We mould housings and build small geared motors for other firms' appliances, and we want a finished product of our own for retail.
It is a laser-guided robot that vacuums and mops, with a dock that charges it and empties its dust bin.

1. Volume: 60,000 sets a year.
2. The robot must pass under furniture 110 mm off the floor and through a 370 mm gap, bristles aside. At most 4 kg with dust and water on board.
3. The dock must fit a space 300 mm wide, 200 mm deep and 350 mm high with its lid shut, mains plug aside.
4. It must cross 20 mm door sills, cruise at 0.25 m/s or more, stop at stairs and stop when it touches furniture.
5. Suction of 10 kPa at the fan. Payload 0.4 kg, with room for 250 ml of dust and 250 ml of water.
6. Dried drips on tiles must come off in one pass. The owner must also be able to run it dry.
7. Two hours of cleaning on the normal setting, then recharged within eight hours.
8. The dock must hold at least six full bins of dust, and the owner must not touch the dust.
9. Supply 220 V, 700 W, through our stocked lead with an IEC 60320 C17 connector. The set must pass IEC 60335-2-2.
10. A 60 kg load on the top deck, shared evenly by the drive wheels, must not break the drives.
11. Hair must come off the main brush and any free-running wheel without tools. The battery may need a screwdriver.
12. Parts and assembly: at most USD 110 a set.
13. We have injection moulding, rubber presses, extrusion, die casting, stamping, sheet bending, turning, milling, spring winding, die cutting, ultrasonic welding and board assembly. Regular suppliers do forging, cold heading, sintering, wire forming, plating, motors and batteries.

**Design reasoning**

**What the floor and the dock demand**

I budget 3.2 kg for the dry robot, so 3.6 kg or 35 N loaded. A 68 mm wheel on a 20 mm sill has its axle 14 mm above the edge and √(34² − 14²) = 31 mm behind it. If the two wheels carried everything, each would need 17.7 N × 31 mm = 0.55 N m. In the dock, a fan pulling about 20 kPa loads a 228 cm² bag lid with about 450 N.

**Getting the dust out within 200 mm of depth**

1. The bin sits at the robot's rear and empties through a door in its back. Emptying from below needs a tongue under the robot. The dust chamber ends 34 mm inside the rear edge, so a 24 mm port takes the tongue to 58 mm and the 158 mm dock body to 216 mm.
2. The dock is a stack: air tunnel and boards at the bottom, fan above them, bag on top. Side by side, bag chamber (186), muffler (114) and riser (32) make 332 mm, over the 300 allowed.
3. The tunnel is 32 × 24 mm and the riser's bore 29 mm. Carrying dust at 25 m/s takes 19 l/s, which the bought 690 W fan must prove with a part-filled bag.
4. Flutes stiffen the bag chamber and keep the bag off its walls. The lid is a box, with a ribbed liner welded under the outer skin.

**Fitting the robot under 110 mm**

5. The scanner's head looks out between 79.5 and 89.5 mm, over the deck, and the turret ends at 97 mm. Sunk below the deck, it would look into the bin and the air duct.
6. The main roller lies between the wheels, the battery and fan ahead of it, the bin with its tank behind. The body is round, so it can turn where it stands.

**Wheels that climb**

7. Each gearbox is also the suspension arm, with its motor on the pivot 52.2 mm behind the axle. A motor on the wheel's axis would reach in to 86 mm from the centre line, where the roller's gearbox stands out to 98 mm.
8. Three spur stages of 46:12 give 56:1. The drive delivers 0.2 N m continuously and 0.5 N m at the current limit. That is below the 0.55 N m above, so a sill relies on the caster or mops carrying a tenth of the weight. The limit also holds the last gear's tooth force to 0.5 N m / 13.8 mm = 36 N.
9. The arm drops 28°, or 52.2 × sin 28° = 24.5 mm. Its spring pulls 16 N at 27 mm above the pivot, which presses the tyre down with 16 × 27 / 52 = 8 N.
10. The 60 kg load puts 294 N on each wheel. A 5 mm steel axle takes it, from the wheel's hub through the spindle, which runs in a bronze bush, to a 6 mm tail in the glass-filled lid. It sees 294 N × 9.3 mm / 12.3 mm³ = 222 MPa, and cold-drawn steel yields at about 300. An acetal tail would see 63 MPa, near its yield, on a socket floor only 1.2 mm thick, and the wheel's hollow ABS stem alone 294 N × 6 mm / 44 mm³ = 40 MPa, near its yield too.
11. The bumper's lower strip clears a 20 mm sill by 1.8 mm. Skids behind it, ramps on the caster fork and ramps on the roller guard lift what follows.

**Sweeping, scrubbing and suction**

12. The roller deck floats 1 mm down and 3 mm up, and rests on its roller. A rubber bellows joins it to the bin. The drive's 0.06 N m gives 3 N at the blade tips.
13. Two 118 mm pads turn at 180 rpm, so their edges rub at 1.1 m/s. A dragged cloth costs less but rubs only at driving speed, 0.3 m/s. A spring presses each disc with 2.4 N; with about 3 N in all, a friction of 0.6 and a mean radius of 39 mm, it needs 0.07 N m of the 0.12 available. The pads peel off for dry runs.
14. One 49:1 gearbox serves the side brush and both mops, and both wheel arms share one tub. With brushed motors in all six drives, this is my main answer to the cost limit.
15. Air passes bin, foam and pleated filter, duct and fan, then a silencer to the left side vent, so none blows at the floor.

**Knowing where it is**

16. The bumper moves 4 mm against springs that push with 2.5 N at rest and 4.1 N at the end, and its switches trip halfway. Four cliff sensors look down at the front, and two at the rear, behind the mops, as the robot could otherwise back off a stair. These two share the dock receiver's lead, which branches at its plug.

**Power, leads and mains**

17. Two hours from a 72 Wh pack allows 36 W on average. The fan alone can draw 55 W, so the normal setting must throttle it. Charging 5 Ah at 1 A takes five hours plus the taper. The dock's board cuts off the contacts while its fan runs, as 25 W of charging on top of the fan's 690 W would pass the 700 W allowed.
18. Wheel leads pass a fork on each hood, clear of the swinging arm. Water tubes run behind the board and lower than it. The top shell's leads have loops, so it can be lifted while plugged in.
19. Dock base, sleeve, bag chamber and muffler are flame-retardant grades. The window in front of the mains needs a screwdriver, and a partition keeps the 19 V leads away. The three mains sockets are keyed, each for its own lead: if they were alike, swapping the inlet and supply leads would leave the fan unfused.

**Making**

- ABS, injection moulded: chassis, shell, bumper, hoods, wheels, ducts and most dock parts. Walls are about 2 mm, with 0.6° draft and cored bosses.
- PC, moulded: windows, top plate, bin and its covers.
- PA6-GF30, moulded: arm lids, roller housing, roller and brush gearboxes.
- Gears, moulded: acetal pinions and spindles against nylon clusters. The middle mesh of each gearbox is nylon on nylon.
- EPDM, pressed: tyres, bellows, dock mouth and motor mounts. These may have undercuts that stretch off the core.
- Foam seals, die-cut: flat outlines only.
- Roller core, extruded; riser, sawn from PVC pipe.
- Caster stem, headed; wheel axles, turned; charge contacts and turret cap, stamped; springs, coiled.
- Bought: motors, fans, scanner, pump, battery, sensors, supply, inlet, filter, bag, 623 bearing, bushes, pins and screws.

**Assembly and service**

1. Build gearboxes, wheel modules, roller deck, bin and mops aside.
2. Fit caster, sensors, fan, wheel modules, hoods and arm springs to the chassis, then deck, brush and mop drives, pump, tubes and tray.
3. Screw down the main board, plug in the leads and slide the bin in.
4. Hang scanner, ducts and switches under the top shell. Plug its leads in and screw it on from below, then add keys and top plate.
5. Fit bumper, battery, roller, guard, side brush and mops.
6. Build the dock upward from its base. Plug in the last leads through its open front, then close the window.
7. In use, the bin unlatches by thumb, the roller guard unsnaps, and the caster's axle pulls out. Four screws free the battery cover.

**Check against the brief**

| Need | Verdict |
|---|---|
| 60,000 sets a year | Not shown; mould cavities, cycle times and assembly stations are to be worked out |
| 110 mm height, 370 mm gap | Met: 97 and 333 mm |
| Robot 4 kg loaded | To be weighed; the budget is 3.6 kg |
| Dock space | Met: 259 × 168 × 306 mm, contacts out |
| 20 mm sills | To be tested; torque is close, and the tyre's lugs must hook on the edge, as a smooth tyre with no push from behind would need a friction of 31 / 14 = 2.2; if they slip, the lugs must deepen or the wheels grow |
| 0.25 m/s | Met: 85 rpm gives 0.30 m/s |
| Stairs and touch | To be tested; no switch feels a touch from behind, so in reverse the controller must stop the drives when the scanner shows that the robot stands still, as the tyres may slip before the motors stall |
| 10 kPa at the fan | Met by the fan's rating, 10 kPa at 14.4 V |
| 0.4 kg payload | Included in the wheel loads; to be tested |
| 250 ml dust | Met: 367 ml chamber less 84 × 46 × 22.6 mm = 87 ml for filter frame and grille, and about 11 ml for draft, lid and seal, about 270 |
| 250 ml water | Missed: about 220 ml, as the latch and emptying port take tank room. The bin and the deck over it must grow into the 13 mm left under 110 mm, and the turret must rise with them, so that the scanner still looks out over the deck; how far is to be worked out, as the bag must still hold six bins |
| Dried drips; dry run | To be tested; met by peeling off the pads |
| Two hours; eight-hour charge | Both to be tested, the two hours once the fan's share of the 36 W is worked out |
| Six bins, no contact with dust | Volume met with the present bin: the bag is sold as 2 l, and as drawn it holds 180 cm² × 102 mm = 1.84 l, or 1.84 l / 0.27 l = 6.8 bins. Bag and chamber must grow into the 44 mm left under 350 mm for the taller bin, whose dust chamber grows with its tank; emptying to be tested |
| 220 V, 700 W, C17 lead | Voltage and lead met; power to be tested: with the contacts cut off, the fan's 690 W and about 2 W for the board make 692 W |
| IEC 60335-2-2 | To be tested |
| 60 kg on the deck | To be tested; the wheel axles see 222 MPa of the 300 or so that they bear, and the turret is not meant to be stood on |
| Hair without tools | Met for roller and caster |
| USD 110 | Not costed, which must be done before release; shared gearboxes and brushed motors serve it |

Other weak spots: the mops don't lift, so they wet rugs unless the pads are off. With the dock's lid open, a push of about 26 N × 65 / 450 = 4 N at its tip tilts the dock. Ballast at the front of its base, far from the rear feet over which it tips, must steady it; how much, a tilt test with the lid open must show.

The taller bin, the larger bag with its chamber and the ballast are not in the model that follows. All three hold up its release, and the bin alters the main moulds.

design.py (build123d, millimetres) builds the pieces and their assembly, and ends with product, the parts list, where each made piece names the folder of its shop programs. Its other words: bodies: what moves as one, the first standing still; joins: how the copies of a body hold; joints: a tree, each at 0 in the pose drawn; after: joints that move first; lifts_off: kept on by its weight, or free to be pulled out; stops: copies that meet at the end of a range; couples: gears, screws, belts and cables; followers: pushed along until they touch; springs: their two ends; cables: drawn only; order: each copy with the way it comes from, and how far; show: about six seconds of the product at work; comes_out: pulls right out; bends: pressed aside as the other moves; in_place: wound, tied or threaded where it sits; limbs: a latch, tab or flap that bends as part of its piece; yearly: how many are made in a year; spec: the ratings, loads, sizes and flows of such a product; turn: leaves its place by turning; drives: what moves each axis; tools: tool points with their payload. Part 1 of 5:

FILE: design.py
"""Laser-guided robot vacuum and mop, standing at its self-emptying dock.

The robot's centre is the origin, its front is -y and its right hand -x. Bearings round the robot count from its front toward +x.
"""
import math
from functools import cache

from build123d import *


# ---------------------------------------------------------------- sizes
SIDES = (1, -1)  # the robot's left, its right
WALL, DRAFT = 2, 0.6  # mouldings
PILOT = {1.7: 1.35, 2.2: 1.75, 2.6: 2.05, 2.9: 2.3}  # holes for thread-forming screws

# Robot, outside
RADIUS, RIM_R, RIM_TOP, SHOULDER = 165, 158, 79.5, 76.5
DECK, DECK_R, PLATE_R, PLATE_T = 74, 157.5, 152, 2.5  # DECK: underside of the top shell
DECK_TOP = DECK + WALL
SKIRT_FOOT, SKIRT_Y = 21, 18
BUMPER_FOOT, BUMPER_END, BUMPER_TRAVEL = 23, 8, 4
BAND_R, BAND_TOP, BAND_ANGLE, BEAD_H = 167, 33, 72, 1.4
FRONT_WINDOW = (64, 27, 11, 54, 10)  # width, height, corner radius, centre height, depth
SIDE_WINDOW, SIDE_WINDOW_AT, WINDOW_BEVEL = (16, 34, 7.9, 50.5, 5), 78.5, 0.7
VENT_AT, VENT_D, VENT_COLUMNS, VENT_STEP, VENT_ROWS, VENT_PITCH, VENT_LOW = 118.5, 3, 19, 1.8, 6, 7, 33  # VENT_STEP in degrees
TURRET, TURRET_R, TURRET_TOP, TURRET_EYE, TURRET_HOLE = (0, -14), 34.5, 97, (79.5, 89.5), 76
CAP_D, CAP_T, POST_W = 64, 0.8, 5
KEY_Y, KEY_W, KEY_L, KEY_TRAVEL, KEY_PLAY = -98, 17, 26, 0.3, 0.4
BRUSH, BRUSH_REACH, BRUSH_ARMS, BRUSH_PHASE, TUFT_ROOT, TUFT_Z = (-92, -105), 68, 4, 55, 14, (6, 7.8)
BRUSH_HEX, BRUSH_TOP = 11, 9

# Chassis
FLOOR, LEDGE, LEDGE_R, FRONT_WALL_R, FRONT_WALL_TOP = 11, 26, 157, 148, 62
FLOOR_TOP = FLOOR + WALL
DISH, DISH_R = (0, 10), (146, 151)  # the floor lies off centre, which leaves room under the bumper
SKIDS, SKID_T = [s * a for a in (10, 24, 36, 48, 60) for s in SIDES], 2.2  # bearings from the floor's centre
SHELL_POSTS, POST_TOP = [(s * x, y) for x, y in ((43, -97), (117, -53), (96, 119)) for s in SIDES], 62
BAY, BAY_TOP, BAY_SCREWS = (-97, 42, -87, -46), 53, [(-26, -91), (26, -91), (-70, -42), (5, -42)]
BATTERY, BATTERY_LEAD, BATTERY_PLUG = (136, 38, 38), (-80, -66), (14, 12, 7)  # a sleeved 4S2P pack with its protection board; a three-way JST VH plug
CLIFF_AT, CLIFF = [(128, -19), (128, 19), (133, -57), (133, 57), (148, 168.5), (148, -168.5)], (18, 9, 12)  # the last two look down behind the mops
WALL_SENSOR_R, WALL_SENSOR = 152.5, (12, 6, 38)
EYE_SCREWS, EYE_SEAT = [(s * 33, -143) for s in SIDES], 42
RECEIVER_Y, RECEIVER = 148, (14, 8, 13)
CLIFF_EAR, WALL_SENSOR_EAR, RECEIVER_EAR, SENSOR_SEAT, SENSOR_EAR_T = (0, 8), (9.5, 0), (0, 7.5), 6, 1.5
STRIP_TOP, STRIP_SCREW_R, STRIP_SCREWS, STRIP_PEG_R, STRIP_PEGS = 23.8, 159, (-60, -33, -8, 8, 33, 60), 153, (-20, 20)
STRIP_R, SHOE_R, SHOES = 154.5, 155, (-52, -14, 14, 52)
BUMP_SPRING_X, BUMP_SPRING_Y, BUMP_SPRING_Z = 122, (-103, -84), 48
BUMP_SWITCH, BUMP_SWITCH_TOP = (72, -128), 71.5
TURRET_TRAVEL, TURRET_SWITCH, TURRET_SPRING_Y, TURRET_SPRING_Z = 1.2, (-24, 30), (37.2, 49.2), 70.6  # the spring's ends, from the turret's axis
ANTENNA_AT, ANTENNA_Z = (28, 42), (47, 57)
CONTACT_X, CONTACT_Y, CONTACT_Z, CONTACT_SCREW_Y, CONTACT_T = 42, 158.5, 22, 146, 0.5
CONTACT_W, CONTACT_HEEL, CONTACT_LEG, CONTACT_BEND = 12, 5, 9, 0.6
BOARD_Z, BOARD_T, BOARD_SCREWS = 61, 1.6, [(-89, -55), (28, -55), (-24, -83), (21, -83), (0, -132)]
BOARD_OUTLINE = [(-98, -50), (35, -50), (35, -137), (-35, -137), (-35, -88, 2), (-98, -88)]
# Mouths of the main board's sockets: x, y, and the way that they face
SOCKETS = {"roller": (-81, -50, 0, 1), "right mop": (-73.5, -50, 0, 1), "pump": (-66, -50, 0, 1), "receiver": (-57, -50, 0, 1), "scanner": (-46.5, -50, 0, 1), "top switches": (-35, -50, 0, 1),
           "right wheel": (-98, -70, -1, 0), "charge": (-98, -83, -1, 0), "battery": (-79, -88, 0, -1), "side brush": (-64, -88, 0, -1), "right sensors": (-35, -113, -1, 0), "obstacle": (-35, -128, -1, 0),
           "left sensors": (35, -129, 1, 0), "fan": (35, -113, 1, 0), "speaker": (35, -91, 1, 0), "left mop": (35, -80, 1, 0), "left wheel": (35, -68, 1, 0)}
RADIO, RADIO_SOCKET = (0, -116.5), (6, 7.1, 3.9)  # the radio module, and its U.FL socket from there
CASTER, CASTER_TOP, CASTER_ROLLER, CASTER_TRAIL, STEM_D, STEM_TOP = (0, -118), 32, 24, 7, 5, 46
FORK_SKIRT, CASTER_W, CASTER_AXLE, FORK_RAMP = 19, 18, (3, 24), [(-18, 13.6), (-1, 4.5)]
STEM_HEAD, STEM_Z, STEM_GROOVE = 7.8, (24.2, 25.5, STEM_TOP + 2.5), (STEM_TOP + 0.1, STEM_TOP + 0.85)  # foot, shoulder and end of the stem

# Gearboxes: three spur stages in a row
#          module, motor pinion, large wheel, small wheel, case radius
TRAINS = {"wheel": (0.6, 12, 46, 12, 16.6), "roller": (0.6, 12, 30, 16, 14), "brush": (0.5, 12, 44, 12, 14)}
EARS = {"wheel": [(-19, 0), (61.5, 9), (61.5, -9)], "roller": [(27, 16.5), (27, -16.5)], "brush": [(-17.5, 0), (33, 17.5), (33, -17.5)]}
BOX_WALL, BOX_RIM, BOX_H, BOX_NOSE = 1.8, 13.4, 15.2, 3.5
SPINDLE_D, HEX, SQUARE, SOCKET_FLOOR, BUSH_D, BUSH_L, GEAR_PIN = 12, 8, 7, 4.9, 15, 4, (2, 14)
STUB_D = {"wheel": 6, "roller": 4.4, "brush": 4.4}  # a wheel's is the tail of its steel axle, which bears 60 kg on the robot's top
PINION_W, END_PLAY, PIN_SEAT, PIN_FLOOR = {"wheel": 8, "brush": 4.5}, 0.15, 2.02, 0.6  # the pins are shut in between blind seats
SPINDLE_Z, CLUSTER_Z, CLUSTER_H = 2.1, (2.1, 5.6), (4.5, 3)  # underside of each gear; heights of a cluster's small and large wheel
#          can, length, shaft, shaft length, boss, screw pitch, thread
MOTORS = {"wheel": (27.7, 32.6, 2.3, 12, 10, 16, 2.5), "roller": (27.7, 37.8, 2.3, 12, 10, 16, 2.5), "mop": (24.4, 30.8, 2, 7, 6.4, 17, 2), "brush": (24.4, 18.5, 2, 7, 6.4, 17, 2)}

# Wheel modules
WHEEL_X, WHEEL_D, WHEEL_W, RIM_D, TREAD_LUGS = 115, 68, 16, 56, 20
AXLE_Z, AXLE_D, ARM_X, ARM_DROP, TRUNNION_D = WHEEL_D / 2, 5, 124.5, 28, 8
WELL = [(104.5, -36), (125, -36), (125, -24), (142, -24), (142, 68), (140, 70), (104.5, 70)]
HOOD_SCREWS, HOOD_ROOF, ARM_SWITCH_SEAT = [(108, -41.5), (99, 28), (128, 75.5)], 51.2, 55.2
LUG_R, LUG_W, ANCHOR_Y = 27, 7, -21
FINGER, FINGER_D, FINGER_L = (11, 21.5), 3, 5.5  # behind and above the arm's pivot; it works the drop switch
CABLE_FORK = (89, 34, 41, 49)  # x, y, foot and top of its slot
EYE_D, EYE_HOLE, EYE_T, EYE_REACH = 4.4, 1.6, 2.4, 4.6  # the eyes that the arm spring hooks into

# Roller deck
ROLLER_Y, ROLLER_D, ROLLER_L, CORE_D, CORE_HEX, ROLLER_BOX_TILT = -4, 40, 152, 20, 12, 55
ROLLER_Z, HOUSING_X, HOUSING_R, HOUSING_FOOT, HOUSING_EAR, DECK_FLOAT = ROLLER_D / 2, 83, 24, 9, 20, (-1, 3)
DECK_POST_TOP = HOUSING_EAR + WALL + DECK_FLOAT[1]
DECK_POSTS, LATCH_X = [(s * x, y) for x, y in ((30, -37), (45, 29)) for s in SIDES], 62
THROAT, THROAT_END = (25, 35, 48), 30  # half width, floor, ceiling
BELLOWS_T, BELLOWS_CUFF, BELLOWS_SQUEEZE, FOLDS, FOLD = 0.85, 5, 1.7, (31.8, 37), (4.2, 0.8, 3)  # the folds' middles; inside one, its depth and its widths at crest and foot
GUARD_SKIDS, GUARD_RAMP, DRIVE_DEPTH = [s * x for x in (16, 47, 79) for s in SIDES], [(-30.6, 7), (-40.5, 13.2)], 5.5

# Side brush and mops
BRUSH_BOX_TURN, MOP, MOP_D, MOP_BOX_TURN, PAD_T, TAPE_T, MOP_FLOAT, MOP_SLEEVE = -20, (60, 86), 118, 7, 4, 1, (-1.1, 2), 12  # PAD_T: with its hook tape
PUMP_SCREWS, PUMP_SEAT, DRIPS = [(0, 54), (0, 104)], 20, [(s * 30, 62) for s in SIDES]
PUMP_PORTS, BARB_D, TUBE = [(62, 23), (70, 18)], 3, (4.5, 2.5)  # (y, z) of outlets and inlets; silicone tube, outside and bore

# Bin, tray and fan
TRAY_TOP, TRAY_Y, TRAY_EARS, TRAY_CUPS = 30.5, 39.6, [(s * 57, 35.6) for s in SIDES], [(s * 20, 138) for s in SIDES]
BIN_X, BIN_Y, BIN_TOP, BIN_BACK, BACK_X, DUST_X, DUST_Y, DUST_WALL = 80, 44, 70.2, 160.5, 28, 59, 131, 2.4
OUTLET, FILTER, FILTER_Z = (16, 54, 58.5, 65.7), (-25.5, 55.5, 49.5, 92.5), (49, 50.5, 58.5)
GRILLE_T, GRILLE_CATCH_Z, GRILLE_CATCH_W = 1.4, 54, 8
FOAM, FOAM_GAP, BIN_SEAL_T = 3, 2, 2  # a foam seal free, and the gap that squeezes it
PORT, DOOR_AXIS, DOOR_OPEN, DOOR_PIN_X, BIN_LID_AXIS, BIN_LID_OPEN = (21.5, 32.5, 49.5), (159, 47.8), 70, 25, (42.6, BIN_TOP + 1), 271
DOOR_SILL = 1.4  # the seat of the door's lower edge
FLAP_T = 0.4  # the fan's air lifts the inlet flap with under 100 Pa
DOOR_SPRING, DOOR_SPRING_X = (0.3, 1.25, 8, 0.35, 5, 25), 20  # wire, mean radius, coils, pitch, leg, degrees of preload
LATCH_Y, LATCH_TRAVEL, LATCH_WELL, LATCH_RAMP = 151.5, 3.5, 49, (DECK - 0.3, DECK + 1.3)  # foot and top of the hook's lead-in
VALVE_X, VALVE_Z, FILL, SPIGOT_BORE = 69.5, 37, (-69.5, 108), 1.4
FAN, FAN_D, FAN_Z, MOUNT_H = (75, -66), 60, (25.7, 37.7, 53.7), 12
DUCT_Z, DUCT_Y, DUCT_SCREWS = (56.5, 58.5, 73), 41, [(74, 27), (53, -87), (103.5, -55)]
EXHAUST_X, EXHAUST_Y, EXHAUST_RAMP, EXHAUST_H, EXHAUST_WALL = (84, 102), FAN[1] + FAN_D / 2 + FOAM_GAP, [(4, FAN_Z[1]), (42, 55)], 14.5, 1.5  # the ramp: (y, z) of its underside
EXHAUST_TOP, EXHAUST_SCREWS = EXHAUST_RAMP[1][1] + EXHAUST_H, [(88, 64), (130, 59)]
VENT_BOX_AT, VENT_BOX_R, VENT_BOX_W, VENT_BOX_FOOT, SILENCER_T = 129.5, (149.5, 157), 36, 30, 6
SCANNER_SCREWS, SCANNER_SEAT, SCANNER_MOTOR, BELT_Z = [(36, -22), (-36, -22), (9, 42), (-9, 42)], 66, (-44, 18), 63.7  # from the turret's axis

# Small bought parts
SWITCH_T, SWITCH_PITCH, SWITCH_HOLE, SWITCH_PEG, SWITCH_HINGE, SWITCH_REST, SWITCH_PRESSED, TACT_H = 5.8, 6.5, 2, 1.9, (-5.4, 5.3), 12.5, 6.1, 5  # at rest in degrees; pressed, its tip from the holes
LEVER_L, LONG_LEVER_L = 10.8, 22
#           wire, outside, active coils, free length, fitted length
SPRINGS = {"bumper": (0.45, 7, 7, 25, BUMP_SPRING_Y[1] - BUMP_SPRING_Y[0]), "mop": (0.45, 4.7, 6, 12.5, 9.4), "latch": (0.45, 5, 9, 25, 19.7), "contact": (0.4, 6, 8, 22, 14.5),
           "turret": (0.4, 5, 6, 15, TURRET_SPRING_Y[1] - TURRET_SPRING_Y[0])}

# Dock, outside; its own origin lies DOCK_Y behind the robot's
DOCK_Y, DOCK_W, DOCK_D, DOCK_H = 244, 259, 158, 306
FRONT_BOW, SIDE_BOW, REAR_BOW, FRONT_CORNER, REAR_CORNER = 330, 1800, 2500, 22, 13
DOCK_WALL, DOCK_FOOT, SEAM, LID_SEAM, DOCK_DRAFT = 2.4, 2, 163, 293, 0.55
DARK_TOP, DARK_END, DARK_LINES, TARGET, TARGET_FLOOR = 141, -23, (10, 33, 64), (36, 80, 67, 103), -64.5
FASCIA_W, FASCIA_Z, FASCIA_PROUD, FASCIA_BOW, FASCIA_CORNERS = 239, (118, 290), 3.2, 420, (27, 36)
LIGHT, NOTCH = (26, 4.2, 2, 266), (48, 34, 302)

# Dock, inside
DOCK_FLOOR = DOCK_FOOT + DOCK_WALL
DOCK_POSTS, DOCK_POST_TOP = [(-58, -42), (102, -34), (-58, 52), (102, 52)], 160
FEET = [(s * 82, y) for s in SIDES for y in (-50, 62)]
RISER, RISER_D, RISER_WALL, RISER_TOP, INLET_Z = (-92, 6), 32, 1.5, 232, 252
TUNNEL_W, TUNNEL_TOP, TUNNEL_FACE, TUNNEL_SEAT, TUNNEL_GASKET_T = 32, 57, -40, 4, 1.5
TUNNEL_SCREWS, TUNNEL_INWARD = [(25, -12), (-30, 31), (-90, 31), (-64, -19)], [(-1, 0), (0, -1), (0, -1), (0, 1)]
MOUTH, NOZZLE_END, MOUTH_GRIP = (28.5, 30.5, 52), -75, 7  # half width, floor, ceiling: the emptying door has 7.4 to spare on each side
CHAMBER_LEFT, CHAMBER_REAR, CHAMBER_INSET, CHAMBER_FLOOR, COLLAR, COLLAR_T = -68, 62, 12, 170, (-61.2, 70, 200, 284), 3
FLUTE_X, FLUTE_Y, FLUTE_W, FLUTE_DEPTH, BAG_SEAT = (-47, -24, -1, 49, 72, 95), (-20, 3, 26), 4, 5, 185
DOCK_FAN, DOCK_FAN_D, DOCK_FAN_Z, MUFFLER_R, MUFFLER_FLOOR = (24, 3), 104, (69, 126, 166), 57, 67
MUFFLER_SCREWS = [(85.5, 3), (-19.5, 46.5), (-19.5, -40.5)]
MUFFLER_SPOUT, MUFFLER_LEADS, EXHAUST_FILTER_T = (33, 66, 124, 68.5), [(43, 0), (41, 12)], 10  # half width, foot, top and end, from the fan's axis
DOCK_BOARD, DOCK_BOARD_SIZE, DOCK_BOARD_Z = (78, 8), (70, 50), 12
# Upright sockets on the dock's board, from its middle
DOCK_SOCKETS = {"mains": (-17, 17), "supply in": (0, 17), "dock fan": (17, 17), "supply out": (29, -8.5), "contacts": (-21, -19), "beacon": (-10, -19), "lamp": (1, -18.5), "bag sensor": (10, -19)}
SUPPLY, SUPPLY_SIZE, MAINS_INLET, EXHAUST = (22, 53), (64, 30), (-30, 36), (9, 7, 73, 117)
PARTITION, PARTITION_TOP = (57, 116, 4, 38), 30
INLET_HOLE = (27.5, 20)  # cut-out for an IEC 60320 C18 inlet
BEACON_Y, BEACON_Z, BEACON_SIZE, BEACON_SCREW_X, BEACON_PLUG = -46.5, 18, (48, 19), 19, (0, -5.8)
BEAM_Z, BEAM_PITCH, BEAM_SLIT = 22, 5, 1.4  # level with the robot's receiver
FASCIA_PINS, WINDOW_CATCHES = [(s * 60, z) for s in SIDES for z in (180, 270)], (30, 115)
WINDOW_SCREWS, WINDOW_SEAT = [(s * 58, 9.5) for s in SIDES], -63
HINGE_X, HINGE_AXIS, HINGE_PIN, HINGE_SEAT, HINGE_EYE, KNUCKLE, LID_OPEN = 24, (73.3, 300.5), (2, 20), 1.96, 2.15, 5.4, 96
HINGE_LUG, HINGE_CHEEK, HINGE_PLAY, HEEL, HEEL_STOP = (3.2, 2.2), 4, 0.3, 4.9, (2.4, 4.4)  # a lug's width and its reach behind the pin; the stop's depth and height
HINGE_PITCH = HINGE_LUG[0] + HINGE_CHEEK + 2 * HINGE_PLAY
HINGE_W = 2 * HINGE_PITCH + HINGE_LUG[0]
LINER_RIBS, LINER_Z, LINER_RIM = range(-56, 112, 28), (295, 297), 3.5
PLUNGER_TRAVEL, PLUNGER_COLLAR, PLUNGER_RIB = 3, (-66, -64.5), -50


# ---------------------------------------------------------------- outlines and drafted features
CUT, KEEP = Mode.SUBTRACT, Mode.INTERSECT
UP = (Align.CENTER, Align.CENTER, Align.MIN)
SLOPE = math.tan(math.radians(DRAFT))


def polar(r, bearing):
    return r * math.sin(math.radians(bearing)), -r * math.cos(math.radians(bearing))


def disc(d, x=0, y=0):
    with BuildSketch() as s:
        with Locations((x, y)):
            Circle(d / 2)
    return s.sketch


def rect(x0, x1, y0, y1, r=0):
    with BuildSketch() as s:
        with Locations(((x0 + x1) / 2, (y0 + y1) / 2)):
            RectangleRounded(abs(x1 - x0), abs(y1 - y0), r) if r else Rectangle(abs(x1 - x0), abs(y1 - y0))
    return s.sketch


def centred(w, h, r=0, y=0):
    return rect(-w / 2, w / 2, y - h / 2, y + h / 2, r)


def poly(*corners):
    """A polygon of corners (x, y) or (x, y, radius)."""
    points = [c[:2] for c in corners]
    turning = sum(a[0] * b[1] - a[1] * b[0] for a, b in zip(points, points[1:] + points[:1]))
    with BuildSketch() as s:
        Polygon(*points[::1 if turning > 0 else -1], align=None)
        for c in corners:
            if len(c) > 2:
                fillet(s.vertices().sort_by_distance((*c[:2], 0))[0], c[2])
    return s.sketch


def slot(a, b, d):
    with BuildSketch() as s:
        SlotCenterPoint(((a[0] + b[0]) / 2, (a[1] + b[1]) / 2), b, d)
    return s.sketch


def hexagon(flats):
    with BuildSketch() as s:
        RegularPolygon(flats / 2, 6, major_radius=False)
    return s.sketch


def sector(r0, r1, a0, a1):
    with BuildSketch() as s:
        with BuildLine():
            ThreePointArc(polar(r1, a0), polar(r1, (a0 + a1) / 2), polar(r1, a1))
            Line(polar(r1, a1), polar(r0, a1))
            ThreePointArc(polar(r0, a1), polar(r0, (a0 + a1) / 2), polar(r0, a0))
            Line(polar(r0, a0), polar(r1, a0))
        make_face()
    return s.sketch


def grown(outline, by):
    with BuildSketch() as s:
        add(outline)
        offset(amount=by, kind=Kind.INTERSECTION)
    return s.sketch


def handed(points, side):
    return [(side * p[0], *p[1:]) for p in points]


def prism(outline, start, end, draft=DRAFT, along="z"):
    """The outline, full size at start and leaning in by draft toward end. Along x it is drawn in (y, z), along y in (x, z)."""
    plane, way = {"z": (Plane.XY, 1), "x": (Plane.YZ, 1), "y": (Plane.XZ, -1)}[along]
    root = Plane((0, 0, way * start), z_dir=(0, 0, math.copysign(1, way * (end - start))))
    solids = []
    for face in outline.faces():
        solid = Solid.extrude(Pos(root.origin) * face, root.z_dir * abs(end - start))
        if draft:
            solid = solid.draft([f for f in solid.faces() if f.bounding_box().size.Z > 0.01], root, draft)
        solids.append(plane.location * solid)
    return solids[0] if len(solids) == 1 else Compound(solids)


def pad(outline, start, end, draft=DRAFT, along="z", mode=Mode.ADD):
    add(prism(outline, start, end, draft, along), mode=mode)


def pocket(outline, start, end, draft=DRAFT, along="z"):
    pad(outline, start, end, draft, along, CUT)


def turned(*profile):
    """A solid of revolution about z from corners (r, z) or (r, z, radius)."""
    with BuildPart() as p:
        revolve(Plane.XZ * poly(*profile), Axis.Z)
    return p.part


def peg(d, start, end, lead=0.3):
    """A round seat without draft, with a lead-in at its end."""
    back = math.copysign(lead, start - end)
    return turned((0, start), (d / 2, start), (d / 2, end + back), (d / 2 - lead, end), (0, end))


def bore(d, start, end, lead=0.3, draft=0):
    """A round hole with a lead-in at its mouth."""
    inward, taper = math.copysign(lead, end - start), abs(end - start) * math.tan(math.radians(draft))
    add(turned((0, start), (d / 2 + lead, start), (d / 2, start + inward), (d / 2 - taper, end), (0, end)), mode=CUT)


def pilot(screw, start, end):
    bore(PILOT[screw], start, end, draft=DRAFT)


def boss(root, top, screw=2.6, depth=None):
    """A screw boss, cored down to its root unless a depth is given."""
    pad(disc(2 * screw + 0.2 + 0.02 * abs(top - root)), root, top)
    pilot(screw, top, root if depth is None else top + math.copysign(depth, root - top))


def hex_stem(start, end):
    """The hexagon that enters a gearbox spindle."""
    root, lead = HEX - 0.1, end - 0.6
    return prism(hexagon(root), start, lead) + prism(hexagon(root - 2 * (lead - start) * SLOPE), lead, end, 25)


def skin(inset=0):
    """The robot's round side, which leans in toward the top."""
    return turned((0, SKIRT_FOOT), (RADIUS - inset, SKIRT_FOOT), (RADIUS - 0.7 - inset, SHOULDER), (0, SHOULDER))


# ---------------------------------------------------------------- robot: skin
def rim_profile():
    return [(RADIUS, SKIRT_FOOT), (RADIUS - 0.7, SHOULDER), (RADIUS - 3, RIM_TOP), (RIM_R + 0.6, RIM_TOP), (RIM_R, RIM_TOP - 0.6)]


def key_outline(grow=0):
    return slot((KEY_W / 2 - KEY_L, 0), (KEY_L - KEY_W / 2, 0), KEY_W + 2 * grow)


def scanner_screws():
    return [(TURRET[0] + x, TURRET[1] + y) for x, y in SCANNER_SCREWS]


def hanging_switch(x, y, tip):
    """A microswitch under the deck. Its lever faces the front, with its tip toward +x or -x."""
    return Pos(x, y, BUMP_SWITCH_TOP - SWITCH_T / 2) * (Rot(180, 0, 0) if tip > 0 else Rot(0, 0, 180))


def deck_switches():
    """The bumper's two, and the turret's."""
    return [*[hanging_switch(s * BUMP_SWITCH[0], BUMP_SWITCH[1], -s) for s in SIDES], hanging_switch(*TURRET_SWITCH, -1)]


def lever_rest(reach, gap):
    """From a switch's holes to a pusher that stands a gap off its lever, at that reach from the lever's hinge."""
    return SWITCH_HINGE[1] + reach * math.tan(math.radians(SWITCH_REST)) + 0.15 + gap


def switch_holes(place):
    """A microswitch sits on a peg outboard and is screwed down inboard."""
    x, y, _ = place.position
    return [(x + k * math.copysign(SWITCH_PITCH / 2, x), y) for k in SIDES]


def skirt_cuts():
    """Under the deck the side wall is open at the front for the bumper, and at the rear for the bin."""
    return [prism(opening, SKIRT_FOOT - 1, DECK) for opening in (rect(-180, 180, -180, SKIRT_Y + 0.3), rect(-BIN_X - 1, BIN_X + 1, 100, 180))]


def vent_holes(side):
    columns = [polar(RADIUS, VENT_AT + (i - (VENT_COLUMNS - 1) / 2) * VENT_STEP) for i in range(VENT_COLUMNS)]
    # The holes run along x, the way that their slide draws
    return [prism(disc(VENT_D, y, VENT_LOW + (k + i % 2 / 2) * VENT_PITCH), side * (x + 2), side * (x - 6), 0, "x") for i, (x, y) in enumerate(columns) for k in range(VENT_ROWS - i % 2)]


def make_top_shell():
    with BuildPart() as p:
        # rear rim and side walls; the groove under the rim takes the bin's latch
        add(turned(*rim_profile(), (RIM_R - 0.1, DECK_TOP), (DECK_R - 4, DECK_TOP), (DECK_R - 4, DECK), (RIM_R + 1.7, DECK), (RIM_R + 1.8, SHOULDER + 0.6),
                   (RADIUS - 3.6, SHOULDER + 0.6), (RADIUS - 0.7 - WALL, SHOULDER - 0.6), (RADIUS - WALL, SKIRT_FOOT)))
        for s in SIDES:  # webs close the step from the side walls in to the tongues
            add(prism(rect(s * (RADIUS - 7), s * RADIUS, 10, SKIRT_Y + 2.6), SHOULDER + 1, SKIRT_FOOT) & turned((0, SKIRT_FOOT), (RADIUS - 1, SKIRT_FOOT), (RADIUS - 1.7, SHOULDER), (RADIUS - 3.3, SHOULDER + 1), (0, SHOULDER + 1)))
        add(skirt_cuts(), mode=CUT)
        pocket(rect(-180, 180, -180, SKIRT_Y - 0.3), RIM_TOP + 1, DECK)
        add(turned((0, DECK), (DECK_R, DECK), (DECK_R, DECK_TOP - 0.8), (DECK_R - 1, DECK_TOP), (0, DECK_TOP)))  # the chamfer leads the bumper's lip over it
        for s in SIDES:  # tongues behind the bumper's ends
            pad(sector(DECK_R - 2, RADIUS - 3.5, *sorted((s * 90.5, s * 97))), DECK, DECK_TOP, 0)
            pad(sector(RADIUS - 5.9, RADIUS - 3.5, *sorted((s * 90.5, s * 97))), DECK, SKIRT_FOOT)
        for s in SIDES:
            add(vent_holes(s), mode=CUT)
        # underside
        pad(sector(143, 144.2, -24, 24), DECK, DECK - 3)
        pad(sector(143, 144.2, 36, 70) + sector(143, 144.2, -70, -36), DECK, DECK - 3)
        with Locations(*SHELL_POSTS):
            boss(DECK, POST_TOP, 2.9)
        with Locations(*scanner_screws()):
            boss(DECK, SCANNER_SEAT, depth=9)
        for x, y in SCANNER_SCREWS:  # the turret guard's ears slide under these ribs
            with Locations((TURRET[0] + x, TURRET[1] + y)):
                pad((centred(8.4, 1.3) if y > 0 else centred(1.3, 8.4)) - disc(4), DECK, SCANNER_SEAT + WALL + 0.3)
        with Locations(TURRET):
            seat = TURRET_SPRING_Y[1]
            pad(rect(-4.2, 4.2, seat - 2.5, seat + 1.6) - rect(-2.8, 2.8, seat - 3, seat), DECK, SCANNER_SEAT + WALL + 0.3, 0)
        with Locations(*EXHAUST_SCREWS):
            boss(DECK, EXHAUST_TOP, depth=DECK_TOP - EXHAUST_TOP)
        with Locations(*DUCT_SCREWS):
            boss(DECK, DUCT_Z[1] + WALL)
        for place in deck_switches():
            peg_at, screw_at = switch_holes(place)
            pad(disc(3.4, *peg_at) + disc(4, *screw_at), DECK, BUMP_SWITCH_TOP)
            with Locations(peg_at):
                add(peg(SWITCH_PEG, BUMP_SWITCH_TOP, BUMP_SWITCH_TOP - 5))
            with Locations(screw_at):
                pilot(1.7, BUMP_SWITCH_TOP, DECK_TOP)
        with Locations(TURRET):
            pocket(disc(TURRET_HOLE + 0.4), DECK, DECK_TOP, 0)
        with Locations((0, KEY_Y)):
            pocket(key_outline(1.5), DECK, DECK_TOP, 0)
    return p.part


def make_top_plate():
    with BuildPart() as p:
        with BuildSketch(Plane.XY.offset(DECK_TOP)):
            Circle(PLATE_R)
            with Locations(TURRET):
                Circle(TURRET_HOLE / 2, mode=CUT)
            with Locations((0, KEY_Y)):
                add(key_outline(0.2), mode=CUT)
        extrude(amount=PLATE_T)
        chamfer(p.faces().sort_by(Axis.Z)[-1].outer_wire().edges(), 0.7)
    return p.part


def make_key():
    """One half of the pill. Its stem rests on the switch; its flange has play under the top plate, so that no tolerance holds the switch down."""
    half, flange = rect(0.2, 40, -20, 20), DECK_TOP - KEY_PLAY
    with BuildPart() as p:
        pad(key_outline() & half, flange, DECK_TOP + PLATE_T + 0.1, 0)
        chamfer(p.edges().group_by(Axis.Z)[-1], 0.3)
        pad(key_outline(1.3) & half, flange, DECK + 0.2, 0)
        pocket(key_outline(-1.4) & rect(1.6, 40, -20, 20), DECK + 0.2, DECK_TOP + 1, 0)
        with Locations((KEY_L / 2, 0)):
            pad(disc(3), DECK_TOP + 1, BOARD_Z + BOARD_T + TACT_H)
    return p.part


def make_turret_guard():
    """It floats on the scanner's posts: a beam that passes over the bumper pushes it back against a spring and a microswitch."""
    low, high = TURRET_EYE
    ear, seat = SCANNER_SEAT + WALL, TURRET_SPRING_Y[0]
    with BuildPart() as p:
        add(turned((TURRET_R - 2, high), (TURRET_R, high), (TURRET_R - 0.1, TURRET_TOP - 1.4), (TURRET_R - 1.4, TURRET_TOP), (CAP_D / 2 + 0.1, TURRET_TOP), (CAP_D / 2 + 0.1, TURRET_TOP - CAP_T),
                   (0, TURRET_TOP - CAP_T), (0, TURRET_TOP - 2.6), (TURRET_R - 2.1, TURRET_TOP - 2.6, 1)))
        add(turned((TURRET_R + 0.5, SCANNER_SEAT), (TURRET_R + 2.3, SCANNER_SEAT), (TURRET_R + 2, low, 0.6), (TURRET_R + 0.2, low)))
        with PolarLocations(0, 4):
            post = poly((TURRET_R + 0.6, low - 3), (TURRET_R + 1.7, low - 3), (TURRET_R + 1.7, low - 1), (TURRET_R + 0.05, high), (TURRET_R - 0.5, high + 1), (TURRET_R - 2.05, high + 1), (TURRET_R - 1.5, low - 1))
            add(prism(post, -POST_W, POST_W, 0, "y") & prism(centred(2 * TURRET_HOLE, POST_W), high + 1, low - 3, 0.6))
        # ears, spring seat and switch pusher
        inside = disc(2 * TURRET_R + 2)
        for x, y in SCANNER_SCREWS:
            pad(slot((0.7 * x, 0.7 * y), (x, y), 9.2) + slot((x, y), (x, y - TURRET_TRAVEL), 9.2) - inside, SCANNER_SEAT, ear, 0)
        pad(rect(-7, 7, 30, TURRET_SPRING_Y[1] - 2) - inside, SCANNER_SEAT, ear, 0)
        pad(rect(-4, 4, 30, seat + 2.3) - rect(-2.7, 2.7, seat, seat + 3) - inside, ear, DECK - 0.5)
        reach = 7.4
        x = TURRET_SWITCH[0] - SWITCH_HINGE[0] - reach
        pad(rect(x, x + WALL, 20, TURRET_SWITCH[1] - TURRET[1] - lever_rest(reach, 0.1)) - inside, SCANNER_SEAT, BUMP_SWITCH_TOP - 1)
        for x, y in SCANNER_SCREWS:
            pocket(slot((x, y - 0.17), (x, y - TURRET_TRAVEL + 0.17), 5.8), SCANNER_SEAT, ear, 0)
    return p.part


def make_turret_cap():
    with BuildPart() as p:
        Cylinder(CAP_D / 2, CAP_T, align=UP)
    return p.part


def window_outline(size, grow=0):
    w, h, r, z, _ = size
    return centred(w + 2 * grow, h + 2 * grow, r + grow, z)


def bump_pusher():
    """x of the pegs that meet the switches' long levers, and the y of their ends. A switch trips at half of the bumper's stroke."""
    reach = LONG_LEVER_L - 1
    return BUMP_SWITCH[0] - SWITCH_HINGE[0] - reach + 2, BUMP_SWITCH[1] - lever_rest(reach, 0.3)


def bumper_cuts():
    """All that lies behind its ends; the holes of the front window and the two side windows."""
    x, y = polar(RADIUS - 1.3, SIDE_WINDOW_AT)
    side = Pos(y, 0) * window_outline(SIDE_WINDOW, 0.1)
    return [prism(rect(-180, 180, BUMPER_END - 0.6, 180), RIM_TOP + 1, BUMPER_FOOT - 1), prism(window_outline(FRONT_WINDOW), -RADIUS + 10, -RADIUS - 1, 0, "y"),
            *[prism(side, s * (x + 5), s * (x - 5), 0, "x") for s in SIDES]]


def make_bumper():
    with BuildPart() as p:
        add(turned(*rim_profile(), (RIM_R, DECK_TOP + 0.45), (RADIUS - 0.7 - WALL, DECK_TOP + 0.2), (RADIUS - WALL, SKIRT_FOOT)))
        pocket(centred(400, 400), SKIRT_FOOT - 1, BUMPER_FOOT, 0)
        pad(sector(RADIUS - 1, BAND_R, -BAND_ANGLE, BAND_ANGLE), BUMPER_FOOT, BAND_TOP)
        ends, *holes = bumper_cuts()
        add(ends, mode=CUT)
        add(holes, mode=CUT)
        wall = max([face for face in p.faces() if face.inner_wires()], key=lambda face: face.bounding_box().size.X)
        chamfer([edge for wire in wall.inner_wires() if wire.bounding_box().max.Z > FRONT_WINDOW[3] for edge in wire.edges()], WINDOW_BEVEL)
        # inside
        for a in STRIP_SCREWS:
            with Locations(Rot(0, 0, a) * Pos(0, -STRIP_SCREW_R)):
                pad(disc(4.8) + rect(-0.7, 0.7, -4.6, 0), BAND_TOP + 1, STRIP_TOP + 2.2)
                pilot(2.2, STRIP_TOP + 2.2, BAND_TOP - 1)
        with Locations(*[Rot(0, 0, a) for a in SHOES]):  # these shoes carry it on the chassis' ledge
            pad(rect(-0.9, 0.9, 1.4 - RADIUS, -SHOE_R), BAND_TOP + 1, LEDGE + 0.05)
        x, y = bump_pusher()
        for s in SIDES:
            seat = prism(rect(s * BUMP_SPRING_X - 0.9, s * BUMP_SPRING_X + 0.9, BUMP_SPRING_Z - 4.5, BUMP_SPRING_Z + 4.5), -112, BUMP_SPRING_Y[0], along="y")
            add((seat + prism(disc(4, s * x, BUMP_SWITCH_TOP - SWITCH_T / 2), -156, y, along="y")) & skin(1))
            pad(rect(s * BUMP_SPRING_X - 0.7, s * BUMP_SPRING_X + 0.7, BUMP_SPRING_Z - 2.5, BUMP_SPRING_Z + 2.5), BUMP_SPRING_Y[0], BUMP_SPRING_Y[0] + 4, 2, "y")
    return p.part


def make_bumper_bead():
    with BuildPart() as p:
        with BuildSketch(Plane.XZ.rotated((0, 0, -90 - BAND_ANGLE))):
            add(poly((RADIUS - 0.14, BAND_TOP), (BAND_R - 0.3, BAND_TOP), (BAND_R - 0.3, BAND_TOP + BEAD_H, 1), (RADIUS - 0.16, BAND_TOP + BEAD_H)))
        revolve(axis=Axis.Z, revolution_arc=2 * BAND_ANGLE)
    return p.part


def window(size):
    """A dark cup inside the bumper's bevel, with a flange that is bonded to its inside."""
    depth = size[4]
    with BuildPart() as p:
        pad(window_outline(size, -0.1), -RADIUS - 1, -RADIUS + depth + 1.2, along="y")
        add(skin(WINDOW_BEVEL), mode=KEEP)
        add(prism(window_outline(size, 2.2), -RADIUS, -RADIUS + 10, 0, "y") & (skin(WALL + 0.02) - skin(WALL + 1.2)))
        pocket(window_outline(size, -1.2), -RADIUS - 1, -RADIUS + depth, 1, "y")
    return p.part


def make_front_window():
    return window(FRONT_WINDOW)


def make_side_window():
    return window(SIDE_WINDOW)


def make_bumper_strip():
    """Runs under the chassis' ledge, opposite the bumper's shoes; its two pegs in the ledge's slots guide the bumper and hold it against its springs."""
    foot = STRIP_TOP - WALL
    with BuildPart() as p:
        lobes = [slot(polar(STRIP_PEG_R, a), polar(STRIP_SCREW_R - 1, a), 6) for a in STRIP_PEGS]
        pad(sector(STRIP_R, RADIUS - WALL - 0.3, -66, 66) + lobes - slot(BRUSH, (BRUSH[0], BRUSH[1] - BUMPER_TRAVEL), 26), foot, STRIP_TOP, 0)
        with Locations(*[polar(STRIP_SCREW_R, a) for a in STRIP_SCREWS]):
            pad(disc(7.1), STRIP_TOP, STRIP_TOP + 2.2, 2)
            pocket(disc(4.7), foot, STRIP_TOP + 0.6, 1)
            pocket(disc(2.5), STRIP_TOP, STRIP_TOP + 2.2, 0)
        with Locations(*[polar(STRIP_PEG_R, a) for a in STRIP_PEGS]):
            add(peg(3, STRIP_TOP, LEDGE - 0.1))
    return p.part


def make_side_brush():
    """The hub."""
    under, over, nose = TUFT_Z[0], BRUSH_TOP + 1.5, LEDGE - BOX_NOSE - 0.4
    with BuildPart() as p:
        add(turned((2.4, BRUSH_TOP), (10, BRUSH_TOP), (10, over), (5.2, over), (5, nose), (2.4, nose)))
        pad(hexagon(BRUSH_HEX), BRUSH_TOP, under)
        add(hex_stem(nose, LEDGE + SOCKET_FLOOR).rotate(Axis.Z, BRUSH_BOX_TURN - BRUSH_PHASE))
        pocket(disc(5.2), under, LEDGE + SOCKET_FLOOR - WALL)
        pocket(disc(2.5), nose, LEDGE + SOCKET_FLOOR, 0)
    return p.part


def make_brush_arms():
    """Rubber, so that they fold back at a wall or a sill."""
    with BuildPart() as p:
        pad(disc(23) - hexagon(BRUSH_HEX), TUFT_Z[0], BRUSH_TOP, 0)
        with PolarLocations(0, BRUSH_ARMS):
            pad(poly((10, -3), (36, -2.2), (36, 2.2), (10, 3)), TUFT_Z[0], BRUSH_TOP, 0)
            pocket(rect(TUFT_ROOT, 37, -1, 1), *TUFT_Z, 0)
    return p.part


def make_brush_tuft():
    low, high = TUFT_Z
    with BuildPart() as p:
        pad(poly((TUFT_ROOT, low), (36, low), (BRUSH_REACH, 0), (BRUSH_REACH, 2.6), (37, high), (TUFT_ROOT, high)), -6, 6, 0, "y")
        pad(poly((TUFT_ROOT, -1), (37, -1), (BRUSH_REACH, -4.5), (BRUSH_REACH, 4.5), (37, 1), (TUFT_ROOT, 1)), -1, 10, 0, mode=KEEP)
    return p.part


# ---------------------------------------------------------------- gearboxes
# A gearbox has its output on the origin, its train along +x, and its tub's outer face on z = 0.
def axes(train):
    """x of the spindle, the two cluster gears and the motor."""
    module, pinion, large, small, _ = TRAINS[train]
    step = module * (large + small) / 2
    return 0, step, 2 * step, 2 * step + module * (pinion + large) / 2


def teeth(module, count, driving):
    """A 20 degree involute spur outline. A driving wheel is shifted out and has a tooth on x; a driven one is shifted in and has a gap there."""
    shift, phase, pressure = (0.3, 0, math.radians(20)) if driving else (-0.3, 180 / count, math.radians(20))
    pitch = module * count / 2
    base, tip, root = pitch * math.cos(pressure), pitch + module * (0.95 + shift), pitch - module * (1.25 - shift)
    involute = lambda a: math.tan(a) - a
    thick = module * (math.pi / 2 + 2 * shift * math.tan(pressure) - 0.08)
    half = lambda r: math.degrees(thick / (2 * pitch) + involute(pressure) - involute(math.acos(min(base / r, 1))))
    at = lambda r, k, side: Vector(r, 0).rotate(Axis.Z, phase + 360 * k / count + side * half(r))
    flank = (root, (root + tip) / 2, tip)
    with BuildSketch() as s:
        with BuildLine():
            add([edge for k in range(count) for edge in (
                Edge.make_three_point_arc(*(at(r, k, -1) for r in flank)), Edge.make_line(at(tip, k, -1), at(tip, k, 1)),
                Edge.make_three_point_arc(*(at(r, k, 1) for r in flank[::-1])), Edge.make_line(at(root, k, 1), at(root, k + 1, -1)))])
        make_face()
    return s.sketch


def pinion(train):
    (module, count, *_), width, shaft = TRAINS[train], PINION_W[train], MOTORS[train][2]
    with BuildPart() as p:
        extrude(teeth(module, count, True), width)
        bore(shaft - 0.04, 0, width, 0.2)  # pressed on the shaft's knurl
    return p.part


def cluster(train):
    module, _, large, small, _ = TRAINS[train]
    low, high = CLUSTER_H
    with BuildPart() as p:
        extrude(teeth(module, small, True), low)
        extrude(Pos(0, 0, low) * teeth(module, large, False), high)
        pocket(disc(module * large - 5) - disc(6.6), low + high, low + high - 1.2, 0)
        bore(GEAR_PIN[0] + 0.08, low + high, 0, 0.2)
    return p.part


def spindle(train):
    """The last wheel with its journal, socket and tail; a drive wheel's has a steel axle for its tail. The roller's socket is square, the others are hexagons."""
    (module, _, large, *_), tail, top = TRAINS[train], STUB_D[train] / 2, SPINDLE_Z + 4
    socket_ = centred(SQUARE, SQUARE, 0.3) if train == "roller" else hexagon(HEX + 0.1)
    with BuildPart() as p:
        extrude(Pos(0, 0, SPINDLE_Z) * teeth(module, large, False), 4)
        if module * large > 20:
            pocket(disc(module * large - 5) - disc(SPINDLE_D + 1), top, SPINDLE_Z + 2, 0)
        add(peg(SPINDLE_D - 0.08, SPINDLE_Z, -BOX_NOSE))
        if train != "wheel":
            add(turned((0, top - 1), (tail + 1, top - 1), (tail + 1, top), (tail, top, 0.4), (tail, BOX_RIM - 0.3), (tail - 0.3, BOX_RIM), (0, BOX_RIM)))
        pocket(socket_, -BOX_NOSE, SOCKET_FLOOR)
        pocket(centred(SQUARE + 0.6, SQUARE + 0.6, 0.6) if train == "roller" else hexagon(HEX + 0.7), -BOX_NOSE, 0.5 - BOX_NOSE, 33)
        if train == "wheel":
            pocket(disc(AXLE_D - 0.04), top, SOCKET_FLOOR, 0)
        else:
            pilot(2.2, SOCKET_FLOOR, BOX_RIM)
    return p.part


def box_outline(train, grow=0):
    return slot((0, 0), (axes(train)[3], 0), 2 * (TRAINS[train][4] + grow))


def box_ears(train):
    """The outline with its ears."""
    with BuildSketch() as s:
        add(box_outline(train))
        for x, y in EARS[train]:
            if train != "wheel" or not y:
                add(slot((x, y), (x, 0) if y else (0, 0), 5.8))
    return s.sketch


def motor_seat(train, start, end):
    _, _, _, _, boss_d, pitch, thread = MOTORS[train]
    with Locations((axes(train)[3], 0)):
        pocket(disc(boss_d + 0.1) + [disc(thread + 0.3, 0, k * pitch / 2) for k in SIDES], start, end, 0)

def gearbox(train):
    """The tub. Wheel and roller have their motor on it, brush and mops on its lid."""
    with BuildPart() as p:
        if train == "brush":
            pad(box_outline(train), BOX_RIM, 0)
            pad(box_ears(train), BOX_RIM, BOX_RIM - WALL)
        else:
            pad(box_ears(train), BOX_RIM, 0)
        pocket(box_outline(train, -1.6), BOX_RIM, BOX_WALL)
        add(peg(BUSH_D + 3.6, 0, -BOX_NOSE))
        pad(disc(4.4, axes(train)[2]), BOX_WALL, CLUSTER_Z[1] - END_PLAY)
        pad(disc(4.4, axes(train)[1]), BOX_WALL, CLUSTER_Z[0] - END_PLAY)
        for x, y in EARS[train]:
            with Locations((x, y)):
                if train == "wheel":
                    if y:
                        pad(slot((0, 0), (1.6, math.copysign(1.6, y)), 4.6), BOX_WALL, BOX_RIM)
                    pilot(2.2, BOX_RIM, BOX_WALL + 3)
                else:
                    bore(3.1, BOX_RIM, 0, draft=DRAFT)
        bore(BUSH_D - 0.09, BOX_WALL, BOX_WALL - BUSH_L, 1)  # the bush is shut in between the lip and the last wheel
        pocket(disc(SPINDLE_D + 0.5), -BOX_NOSE, 0, 2)  # this lip keeps hair from the bush
        for x, z in zip(axes(train)[1:3], CLUSTER_Z):
            with Locations((x, 0)):
                bore(PIN_SEAT, z - END_PLAY, PIN_FLOOR, 0.2)
        if train != "brush":
            motor_seat(train, 0, BOX_WALL)
    return p.part


def spring_eye(root):
    """Its hole lies on the origin, its root toward +x or -x."""
    return slot((0, 0), (2 * root, 0), EYE_D) - disc(EYE_HOLE)


def gearbox_lid(train, side=1):
    under = CLUSTER_Z[0] + sum(CLUSTER_H) + END_PLAY
    pivot = axes(train)[3]
    with BuildPart() as p:
        pad(box_ears(train), BOX_RIM, BOX_H, 0)
        lip = box_outline(train, -1.75) - box_outline(train, -2.75)
        pad(lip & rect(-20, axes(train)[1] - 6, -20, 20), BOX_RIM, BOX_RIM - 1.2, 0)
        pad(disc(STUB_D[train] + 3.2), BOX_RIM, BOX_RIM - 2.8)
        pad(disc(4.4, axes(train)[1]), BOX_RIM, under)
        bore(STUB_D[train] + 0.1, BOX_RIM - 2.8, BOX_RIM + 0.2)
        if train == "wheel":  # trunnion, and the lug for the spring with the finger for the drop switch
            with Locations((pivot, 0)):
                pad(disc(TRUNNION_D + 3), BOX_H, BOX_H + 2.1, 1)
                add(peg(TRUNNION_D, BOX_H + 2.1, BOX_H + 5))
                pocket(disc(4.4), BOX_RIM, BOX_H + 3, 1)
                pad(rect(-LUG_W / 2, LUG_W / 2, side * 4.5, side * (LUG_R + 3.5), 0.5), BOX_RIM, BOX_H + 1.6)
                finger = (FINGER[0], side * FINGER[1])
                pad(slot((0, finger[1]), finger, FINGER_D + 1), BOX_RIM, BOX_RIM + EYE_T, 0)
                pad(disc(FINGER_D, *finger), BOX_RIM, BOX_RIM - FINGER_L)
                with Locations((-EYE_REACH, side * LUG_R)):
                    pad(spring_eye(1), BOX_RIM, BOX_RIM + EYE_T, 0)
        for x, bottom in zip(axes(train)[1:3], (under, BOX_RIM)):
            with Locations((x, 0)):
                bore(PIN_SEAT, bottom, PIN_FLOOR + GEAR_PIN[1] + 0.1, 0.2)
        with Locations(*EARS[train]):
            pocket(disc(2.5 if train == "wheel" else 2.9), BOX_RIM, BOX_H, 0)
        if train == "brush":
            motor_seat(train, BOX_RIM, BOX_H)
    return p.part


def make_drive_pinion():
    return pinion("wheel")


def make_brush_pinion():
    return pinion("brush")


def make_wheel_cluster():
    return cluster("wheel")


def make_roller_cluster():
    return cluster("roller")


def make_brush_cluster():
    return cluster("brush")


def make_wheel_spindle():
    return spindle("wheel")


def make_roller_spindle():
    return spindle("roller")


def make_brush_spindle():
    return spindle("brush")


def make_wheel_arm():
    return gearbox("wheel")


def make_roller_gearbox():
    return gearbox("roller")


def make_brush_gearbox():
    return gearbox("brush")


def make_left_arm_lid():
    return gearbox_lid("wheel", 1)


def make_right_arm_lid():
    return gearbox_lid("wheel", -1)


def make_roller_gearbox_lid():
    return gearbox_lid("roller")


def make_brush_gearbox_lid():
    return gearbox_lid("brush")


def make_motor(kind):
    can, length, shaft, _, boss_d, pitch, thread = MOTORS[kind]
    with BuildPart() as p:
        add(turned((0, 1.6), (boss_d / 2, 1.6), (boss_d / 2, 0), (can / 2, 0, 0.8), (can / 2, 3 - length), (can / 2 - 0.5, 3 - length), (can / 2 - 0.5, -length), (4, -length), (4, -length - 1.5), (0, -length - 1.5)))
        pocket(disc(shaft + 0.04), 2, -length - 2, 0)
        for k in SIDES:
            pocket(disc(thread, 0, k * pitch / 2), 0, -4, 0)
            pad(rect(k * 9.5, k * 9.9, -1.2, 1.2), -length, -length - 3.5, 0)
    return p.part


def make_motor_shaft(kind):
    _, length, shaft, reach, *_ = MOTORS[kind]
    with BuildPart() as p:
        add(peg(shaft, -length - (6.5 if kind == "wheel" else 1), reach, 0.2))
    return p.part


def make_encoder_board():
    """Hall sensor and plug, soldered on the motor's tags."""
    can, length, *_ = MOTORS["wheel"]
    with BuildPart() as p:
        pad(disc(can - 2) - disc(8.2) - [rect(k * 9.5, k * 9.9, -1.2, 1.2) for k in SIDES], -length, -length - 1.6, 0)
        for k in SIDES:
            pad(rect(-4.5, 4.5, k * 8, k * 11.5), -length - 1.6, -length - 6, 0)
    return p.part


def make_encoder_magnet():
    _, length, shaft, *_ = MOTORS["wheel"]
    with BuildPart() as p:
        pad(disc(14) - disc(shaft), -length - 3.5, -length - 6, 0)
    return p.part


# ---------------------------------------------------------------- wheel modules and caster
WHEEL_Z = (WHEEL_X - WHEEL_W / 2 - ARM_X, WHEEL_X + WHEEL_W / 2 - ARM_X)  # in the gearbox's frame
AXLE_END = WHEEL_Z[0] + 3 + WALL + 0.2  # just short of the hub's end wall, so that the screw clamps the wheel on the spindle
PIVOT_Y = axes("wheel")[3]
ARM_SPRING = (0.75, 6.5, 34, 35, PIVOT_Y - EYE_REACH - 0.1 - ANCHOR_Y)  # it gives the tyre its grip on a sill, and leaves the mops their load


def rim_seat(grow=0):
    """The rim's outside, with four keys for the tyre."""
    return disc(RIM_D + 2 * grow) + [Rot(0, 0, 90 * k) * rect(RIM_D / 2 - 2, RIM_D / 2 + 1 + grow, -1.5, 1.5) for k in range(4)]


def make_wheel():
    inner, outer = WHEEL_Z
    web = -BOX_NOSE - 1.5
    with BuildPart() as p:
        pad(rim_seat(), inner, outer)
        pad(disc(RIM_D + 3.4), inner, inner - 1.2, 0)
        pocket(disc(RIM_D - 4), outer, web)
        pocket(disc(RIM_D - 4), inner - 1.2, web - WALL)
        pad(disc(BUSH_D + 7.6) - disc(BUSH_D + 4.8), web, outer)  # hair labyrinth round the gearbox's nose
        pad(disc(8.6), web - WALL, inner + 3)
        with PolarLocations(0, 6):
            pad(rect(3.5, RIM_D / 2 - 1.5, -0.7, 0.7), web - WALL, inner + 4)
        add(hex_stem(web, SOCKET_FLOOR))
        bore(AXLE_D + 0.16, SOCKET_FLOOR, inner + 3 + WALL, draft=0.2)
        pocket(disc(2.8), inner + 3, 0, 0)
    return p.part


def make_wheel_axle():
    """It bears the wheel from the hub to the lid. The wheel's screw draws its shoulder against the spindle."""
    r, tail, shoulder = AXLE_D / 2, STUB_D["wheel"] / 2, SPINDLE_Z + 4
    with BuildPart() as p:
        add(turned((0, AXLE_END), (r - 0.3, AXLE_END), (r, AXLE_END + 0.3), (r, shoulder), (tail, shoulder), (tail, BOX_RIM - 0.3), (tail - 0.3, BOX_RIM), (0, BOX_RIM)))
        pocket(disc(2.5), AXLE_END, AXLE_END + 5, 0)
    return p.part


def make_tyre():
    inner, outer = WHEEL_Z
    middle, lug = (inner + outer) / 2, 180 / TREAD_LUGS
    with BuildPart() as p:
        for row, end in enumerate(WHEEL_Z):
            lugs = [sector(WHEEL_D / 2 - 3, WHEEL_D / 2, (2 * k + row - 0.47) * lug, (2 * k + row + 0.47) * lug) for k in range(TREAD_LUGS)]
            pad(disc(WHEEL_D - 4) + lugs, middle, end, 0)
        pocket(rim_seat(-0.65), inner, outer)
    return p.part


def hood_ties():
    """From each of the hood's screws to its wall."""
    return [slot((x, y), (min(max(x, WELL[0][0] - 1), 140), min(max(y, WELL[0][1] - 1), WELL[-1][1] + 1)), 1.9) for x, y in HOOD_SCREWS]


def bearing_notches():
    """Half of each lies in the chassis and half in the hood: the motor's can is the arm's inboard journal."""
    return (prism(disc(MOTORS["wheel"][0] + 0.3, PIVOT_Y, AXLE_Z), WELL[0][0] - 4, ARM_X, 0, "x"),
            prism(disc(TRUNNION_D + 0.25, PIVOT_Y, AXLE_Z), WELL[3][0] - 1, WELL[3][0] + 4, 0, "x"))


def arm_switch_place(side):
    """The arm's finger presses its lever only when the wheel hangs free, so that a sill doesn't stop the robot."""
    y = PIVOT_Y + Vector(FINGER).rotate(Axis.Z, ARM_DROP).X - FINGER_D / 2 - SWITCH_PRESSED
    return Pos(side * (ARM_X + 4.3), y, ARM_SWITCH_SEAT + SWITCH_T / 2) * Rot(0, 90 - side * 90, 0)


def make_left_hood():
    well, top, drop = poly(*WELL), HOOD_ROOF + WALL, math.radians(ARM_DROP)
    arch = lambda grow: prism(disc(WHEEL_D + 3.4 + 2 * grow, 0, AXLE_Z), 90, 130, 0, "x") & prism(rect(WELL[0][0] - grow, WELL[1][0] + grow, -45, 45), AXLE_Z, DECK)
    lug_x = ARM_X + BOX_RIM
    stop = PIVOT_Y - LUG_W / 2 * math.cos(drop) - (top - AXLE_Z + LUG_W / 2 * math.sin(drop)) * math.tan(drop)
    with BuildPart() as p:
        pad(grown(well, WALL), AXLE_Z, top)
        add(arch(WALL - 0.1))
        for tie, at in zip(hood_ties(), HOOD_SCREWS):
            pad(disc(6.6, *at) + grown(tie, 2.2), AXLE_Z, AXLE_Z + WALL, 0)
        x, y, low, high = CABLE_FORK  # holds the leads of wheel and mop, and takes their pull off the arm's plug
        pad(rect(x - 4.8, WELL[0][0] - 1, y - 1, y + 1), AXLE_Z, high)
        pocket(rect(x - 2.6, x + 2.6, y - 2, y + 2), high, low)
        pocket(well, AXLE_Z, HOOD_ROOF)
        add(arch(-0.05), mode=CUT)
        add(bearing_notches(), mode=CUT)
        pad(rect(lug_x - 3, lug_x + BOX_WALL, 4, 10), HOOD_ROOF, AXLE_Z + TRAINS["wheel"][4], 0)  # upper stop
        finger = PIVOT_Y + FINGER[0]
        pocket(rect(lug_x - 0.4, lug_x + 3.8, stop, finger + 2.5) + rect(lug_x - FINGER_L - 0.5, lug_x, finger - 2.5, finger + 2.5), HOOD_ROOF, top, 0)  # its front end is the lower stop
        pad(rect(lug_x - 3, lug_x + 5, ANCHOR_Y - 4.6, ANCHOR_Y - 1.3), top, AXLE_Z + LUG_R + 3)
        pad(Pos(ANCHOR_Y - 0.1, AXLE_Z + LUG_R) * spring_eye(-1), lug_x, lug_x + EYE_T, 0, "x")
        peg_at, screw_at = switch_holes(arm_switch_place(1))
        pad(disc(3.4, *peg_at) + disc(4, *screw_at), top, ARM_SWITCH_SEAT, 0)
        with Locations(peg_at):
            add(peg(SWITCH_PEG, ARM_SWITCH_SEAT, ARM_SWITCH_SEAT + 5))
        with Locations(screw_at):
            pilot(1.7, ARM_SWITCH_SEAT, HOOD_ROOF)
        with Locations(*HOOD_SCREWS):
            pocket(disc(2.9), AXLE_Z, AXLE_Z + WALL, 0)
    return p.part


def make_right_hood():
    with BuildPart() as p:
        add(mirror(make_left_hood(), Plane.YZ, mode=Mode.PRIVATE))
    return p.part


def axle_keyhole():
    """The caster's axle snaps in through its throat, and pulls out with the roller for cleaning."""
    y, z = CASTER_TRAIL, CASTER_ROLLER / 2
    side = [(1.25, z), (1.25, z - 1.6), (2, z - 4), (2, z - 9)]
    return disc(CASTER_AXLE[0] - 0.04, y, z) + poly(*[(y + u, v) for u, v in side], *[(y - u, v) for u, v in side[::-1]])


def make_caster_fork():
    """The front edges of its cheeks are ramps, which lead a sill under the roller."""
    (front, _), (_, foot) = FORK_RAMP
    rear, roof, end = CASTER_TRAIL + 4.4, CASTER_TOP - 3, CASTER_AXLE[1] / 2 + 0.2
    with BuildPart() as p:
        add(turned((0, CASTER_TOP), (4.6, CASTER_TOP), (4.6, CASTER_TOP - 1), (21.1, CASTER_TOP - 1, 2), (21.4, FORK_SKIRT), (19.8, FORK_SKIRT), (19.5, roof), (4.6, roof), (4.5, STEM_Z[1]), (0, STEM_Z[1])))
        profile = prism(poly((front, roof), *FORK_RAMP, (rear - 2, foot), (rear + 1, foot + 3), (rear + 1, roof)), -15, 15, 0, "x")
        for s in SIDES:
            add(prism(rect(s * 9.3, s * 11.9, front + 0.9, rear), roof, foot) & profile)
            pad(rect(s * 11, s * (end + 1.4), CASTER_TRAIL - 3.5, CASTER_TRAIL + 0.4), roof, (CASTER_ROLLER - CASTER_AXLE[0]) / 2)  # stops the axle's end
        bore(STEM_D - 0.04, STEM_Z[1], CASTER_TOP)
        pocket(axle_keyhole(), -end, end, 0, "x")
        pocket(centred(2 * end, 1.4, y=CASTER_TRAIL), CASTER_ROLLER / 2, FORK_SKIRT + 4)  # lets the throat spring open
    return p.part
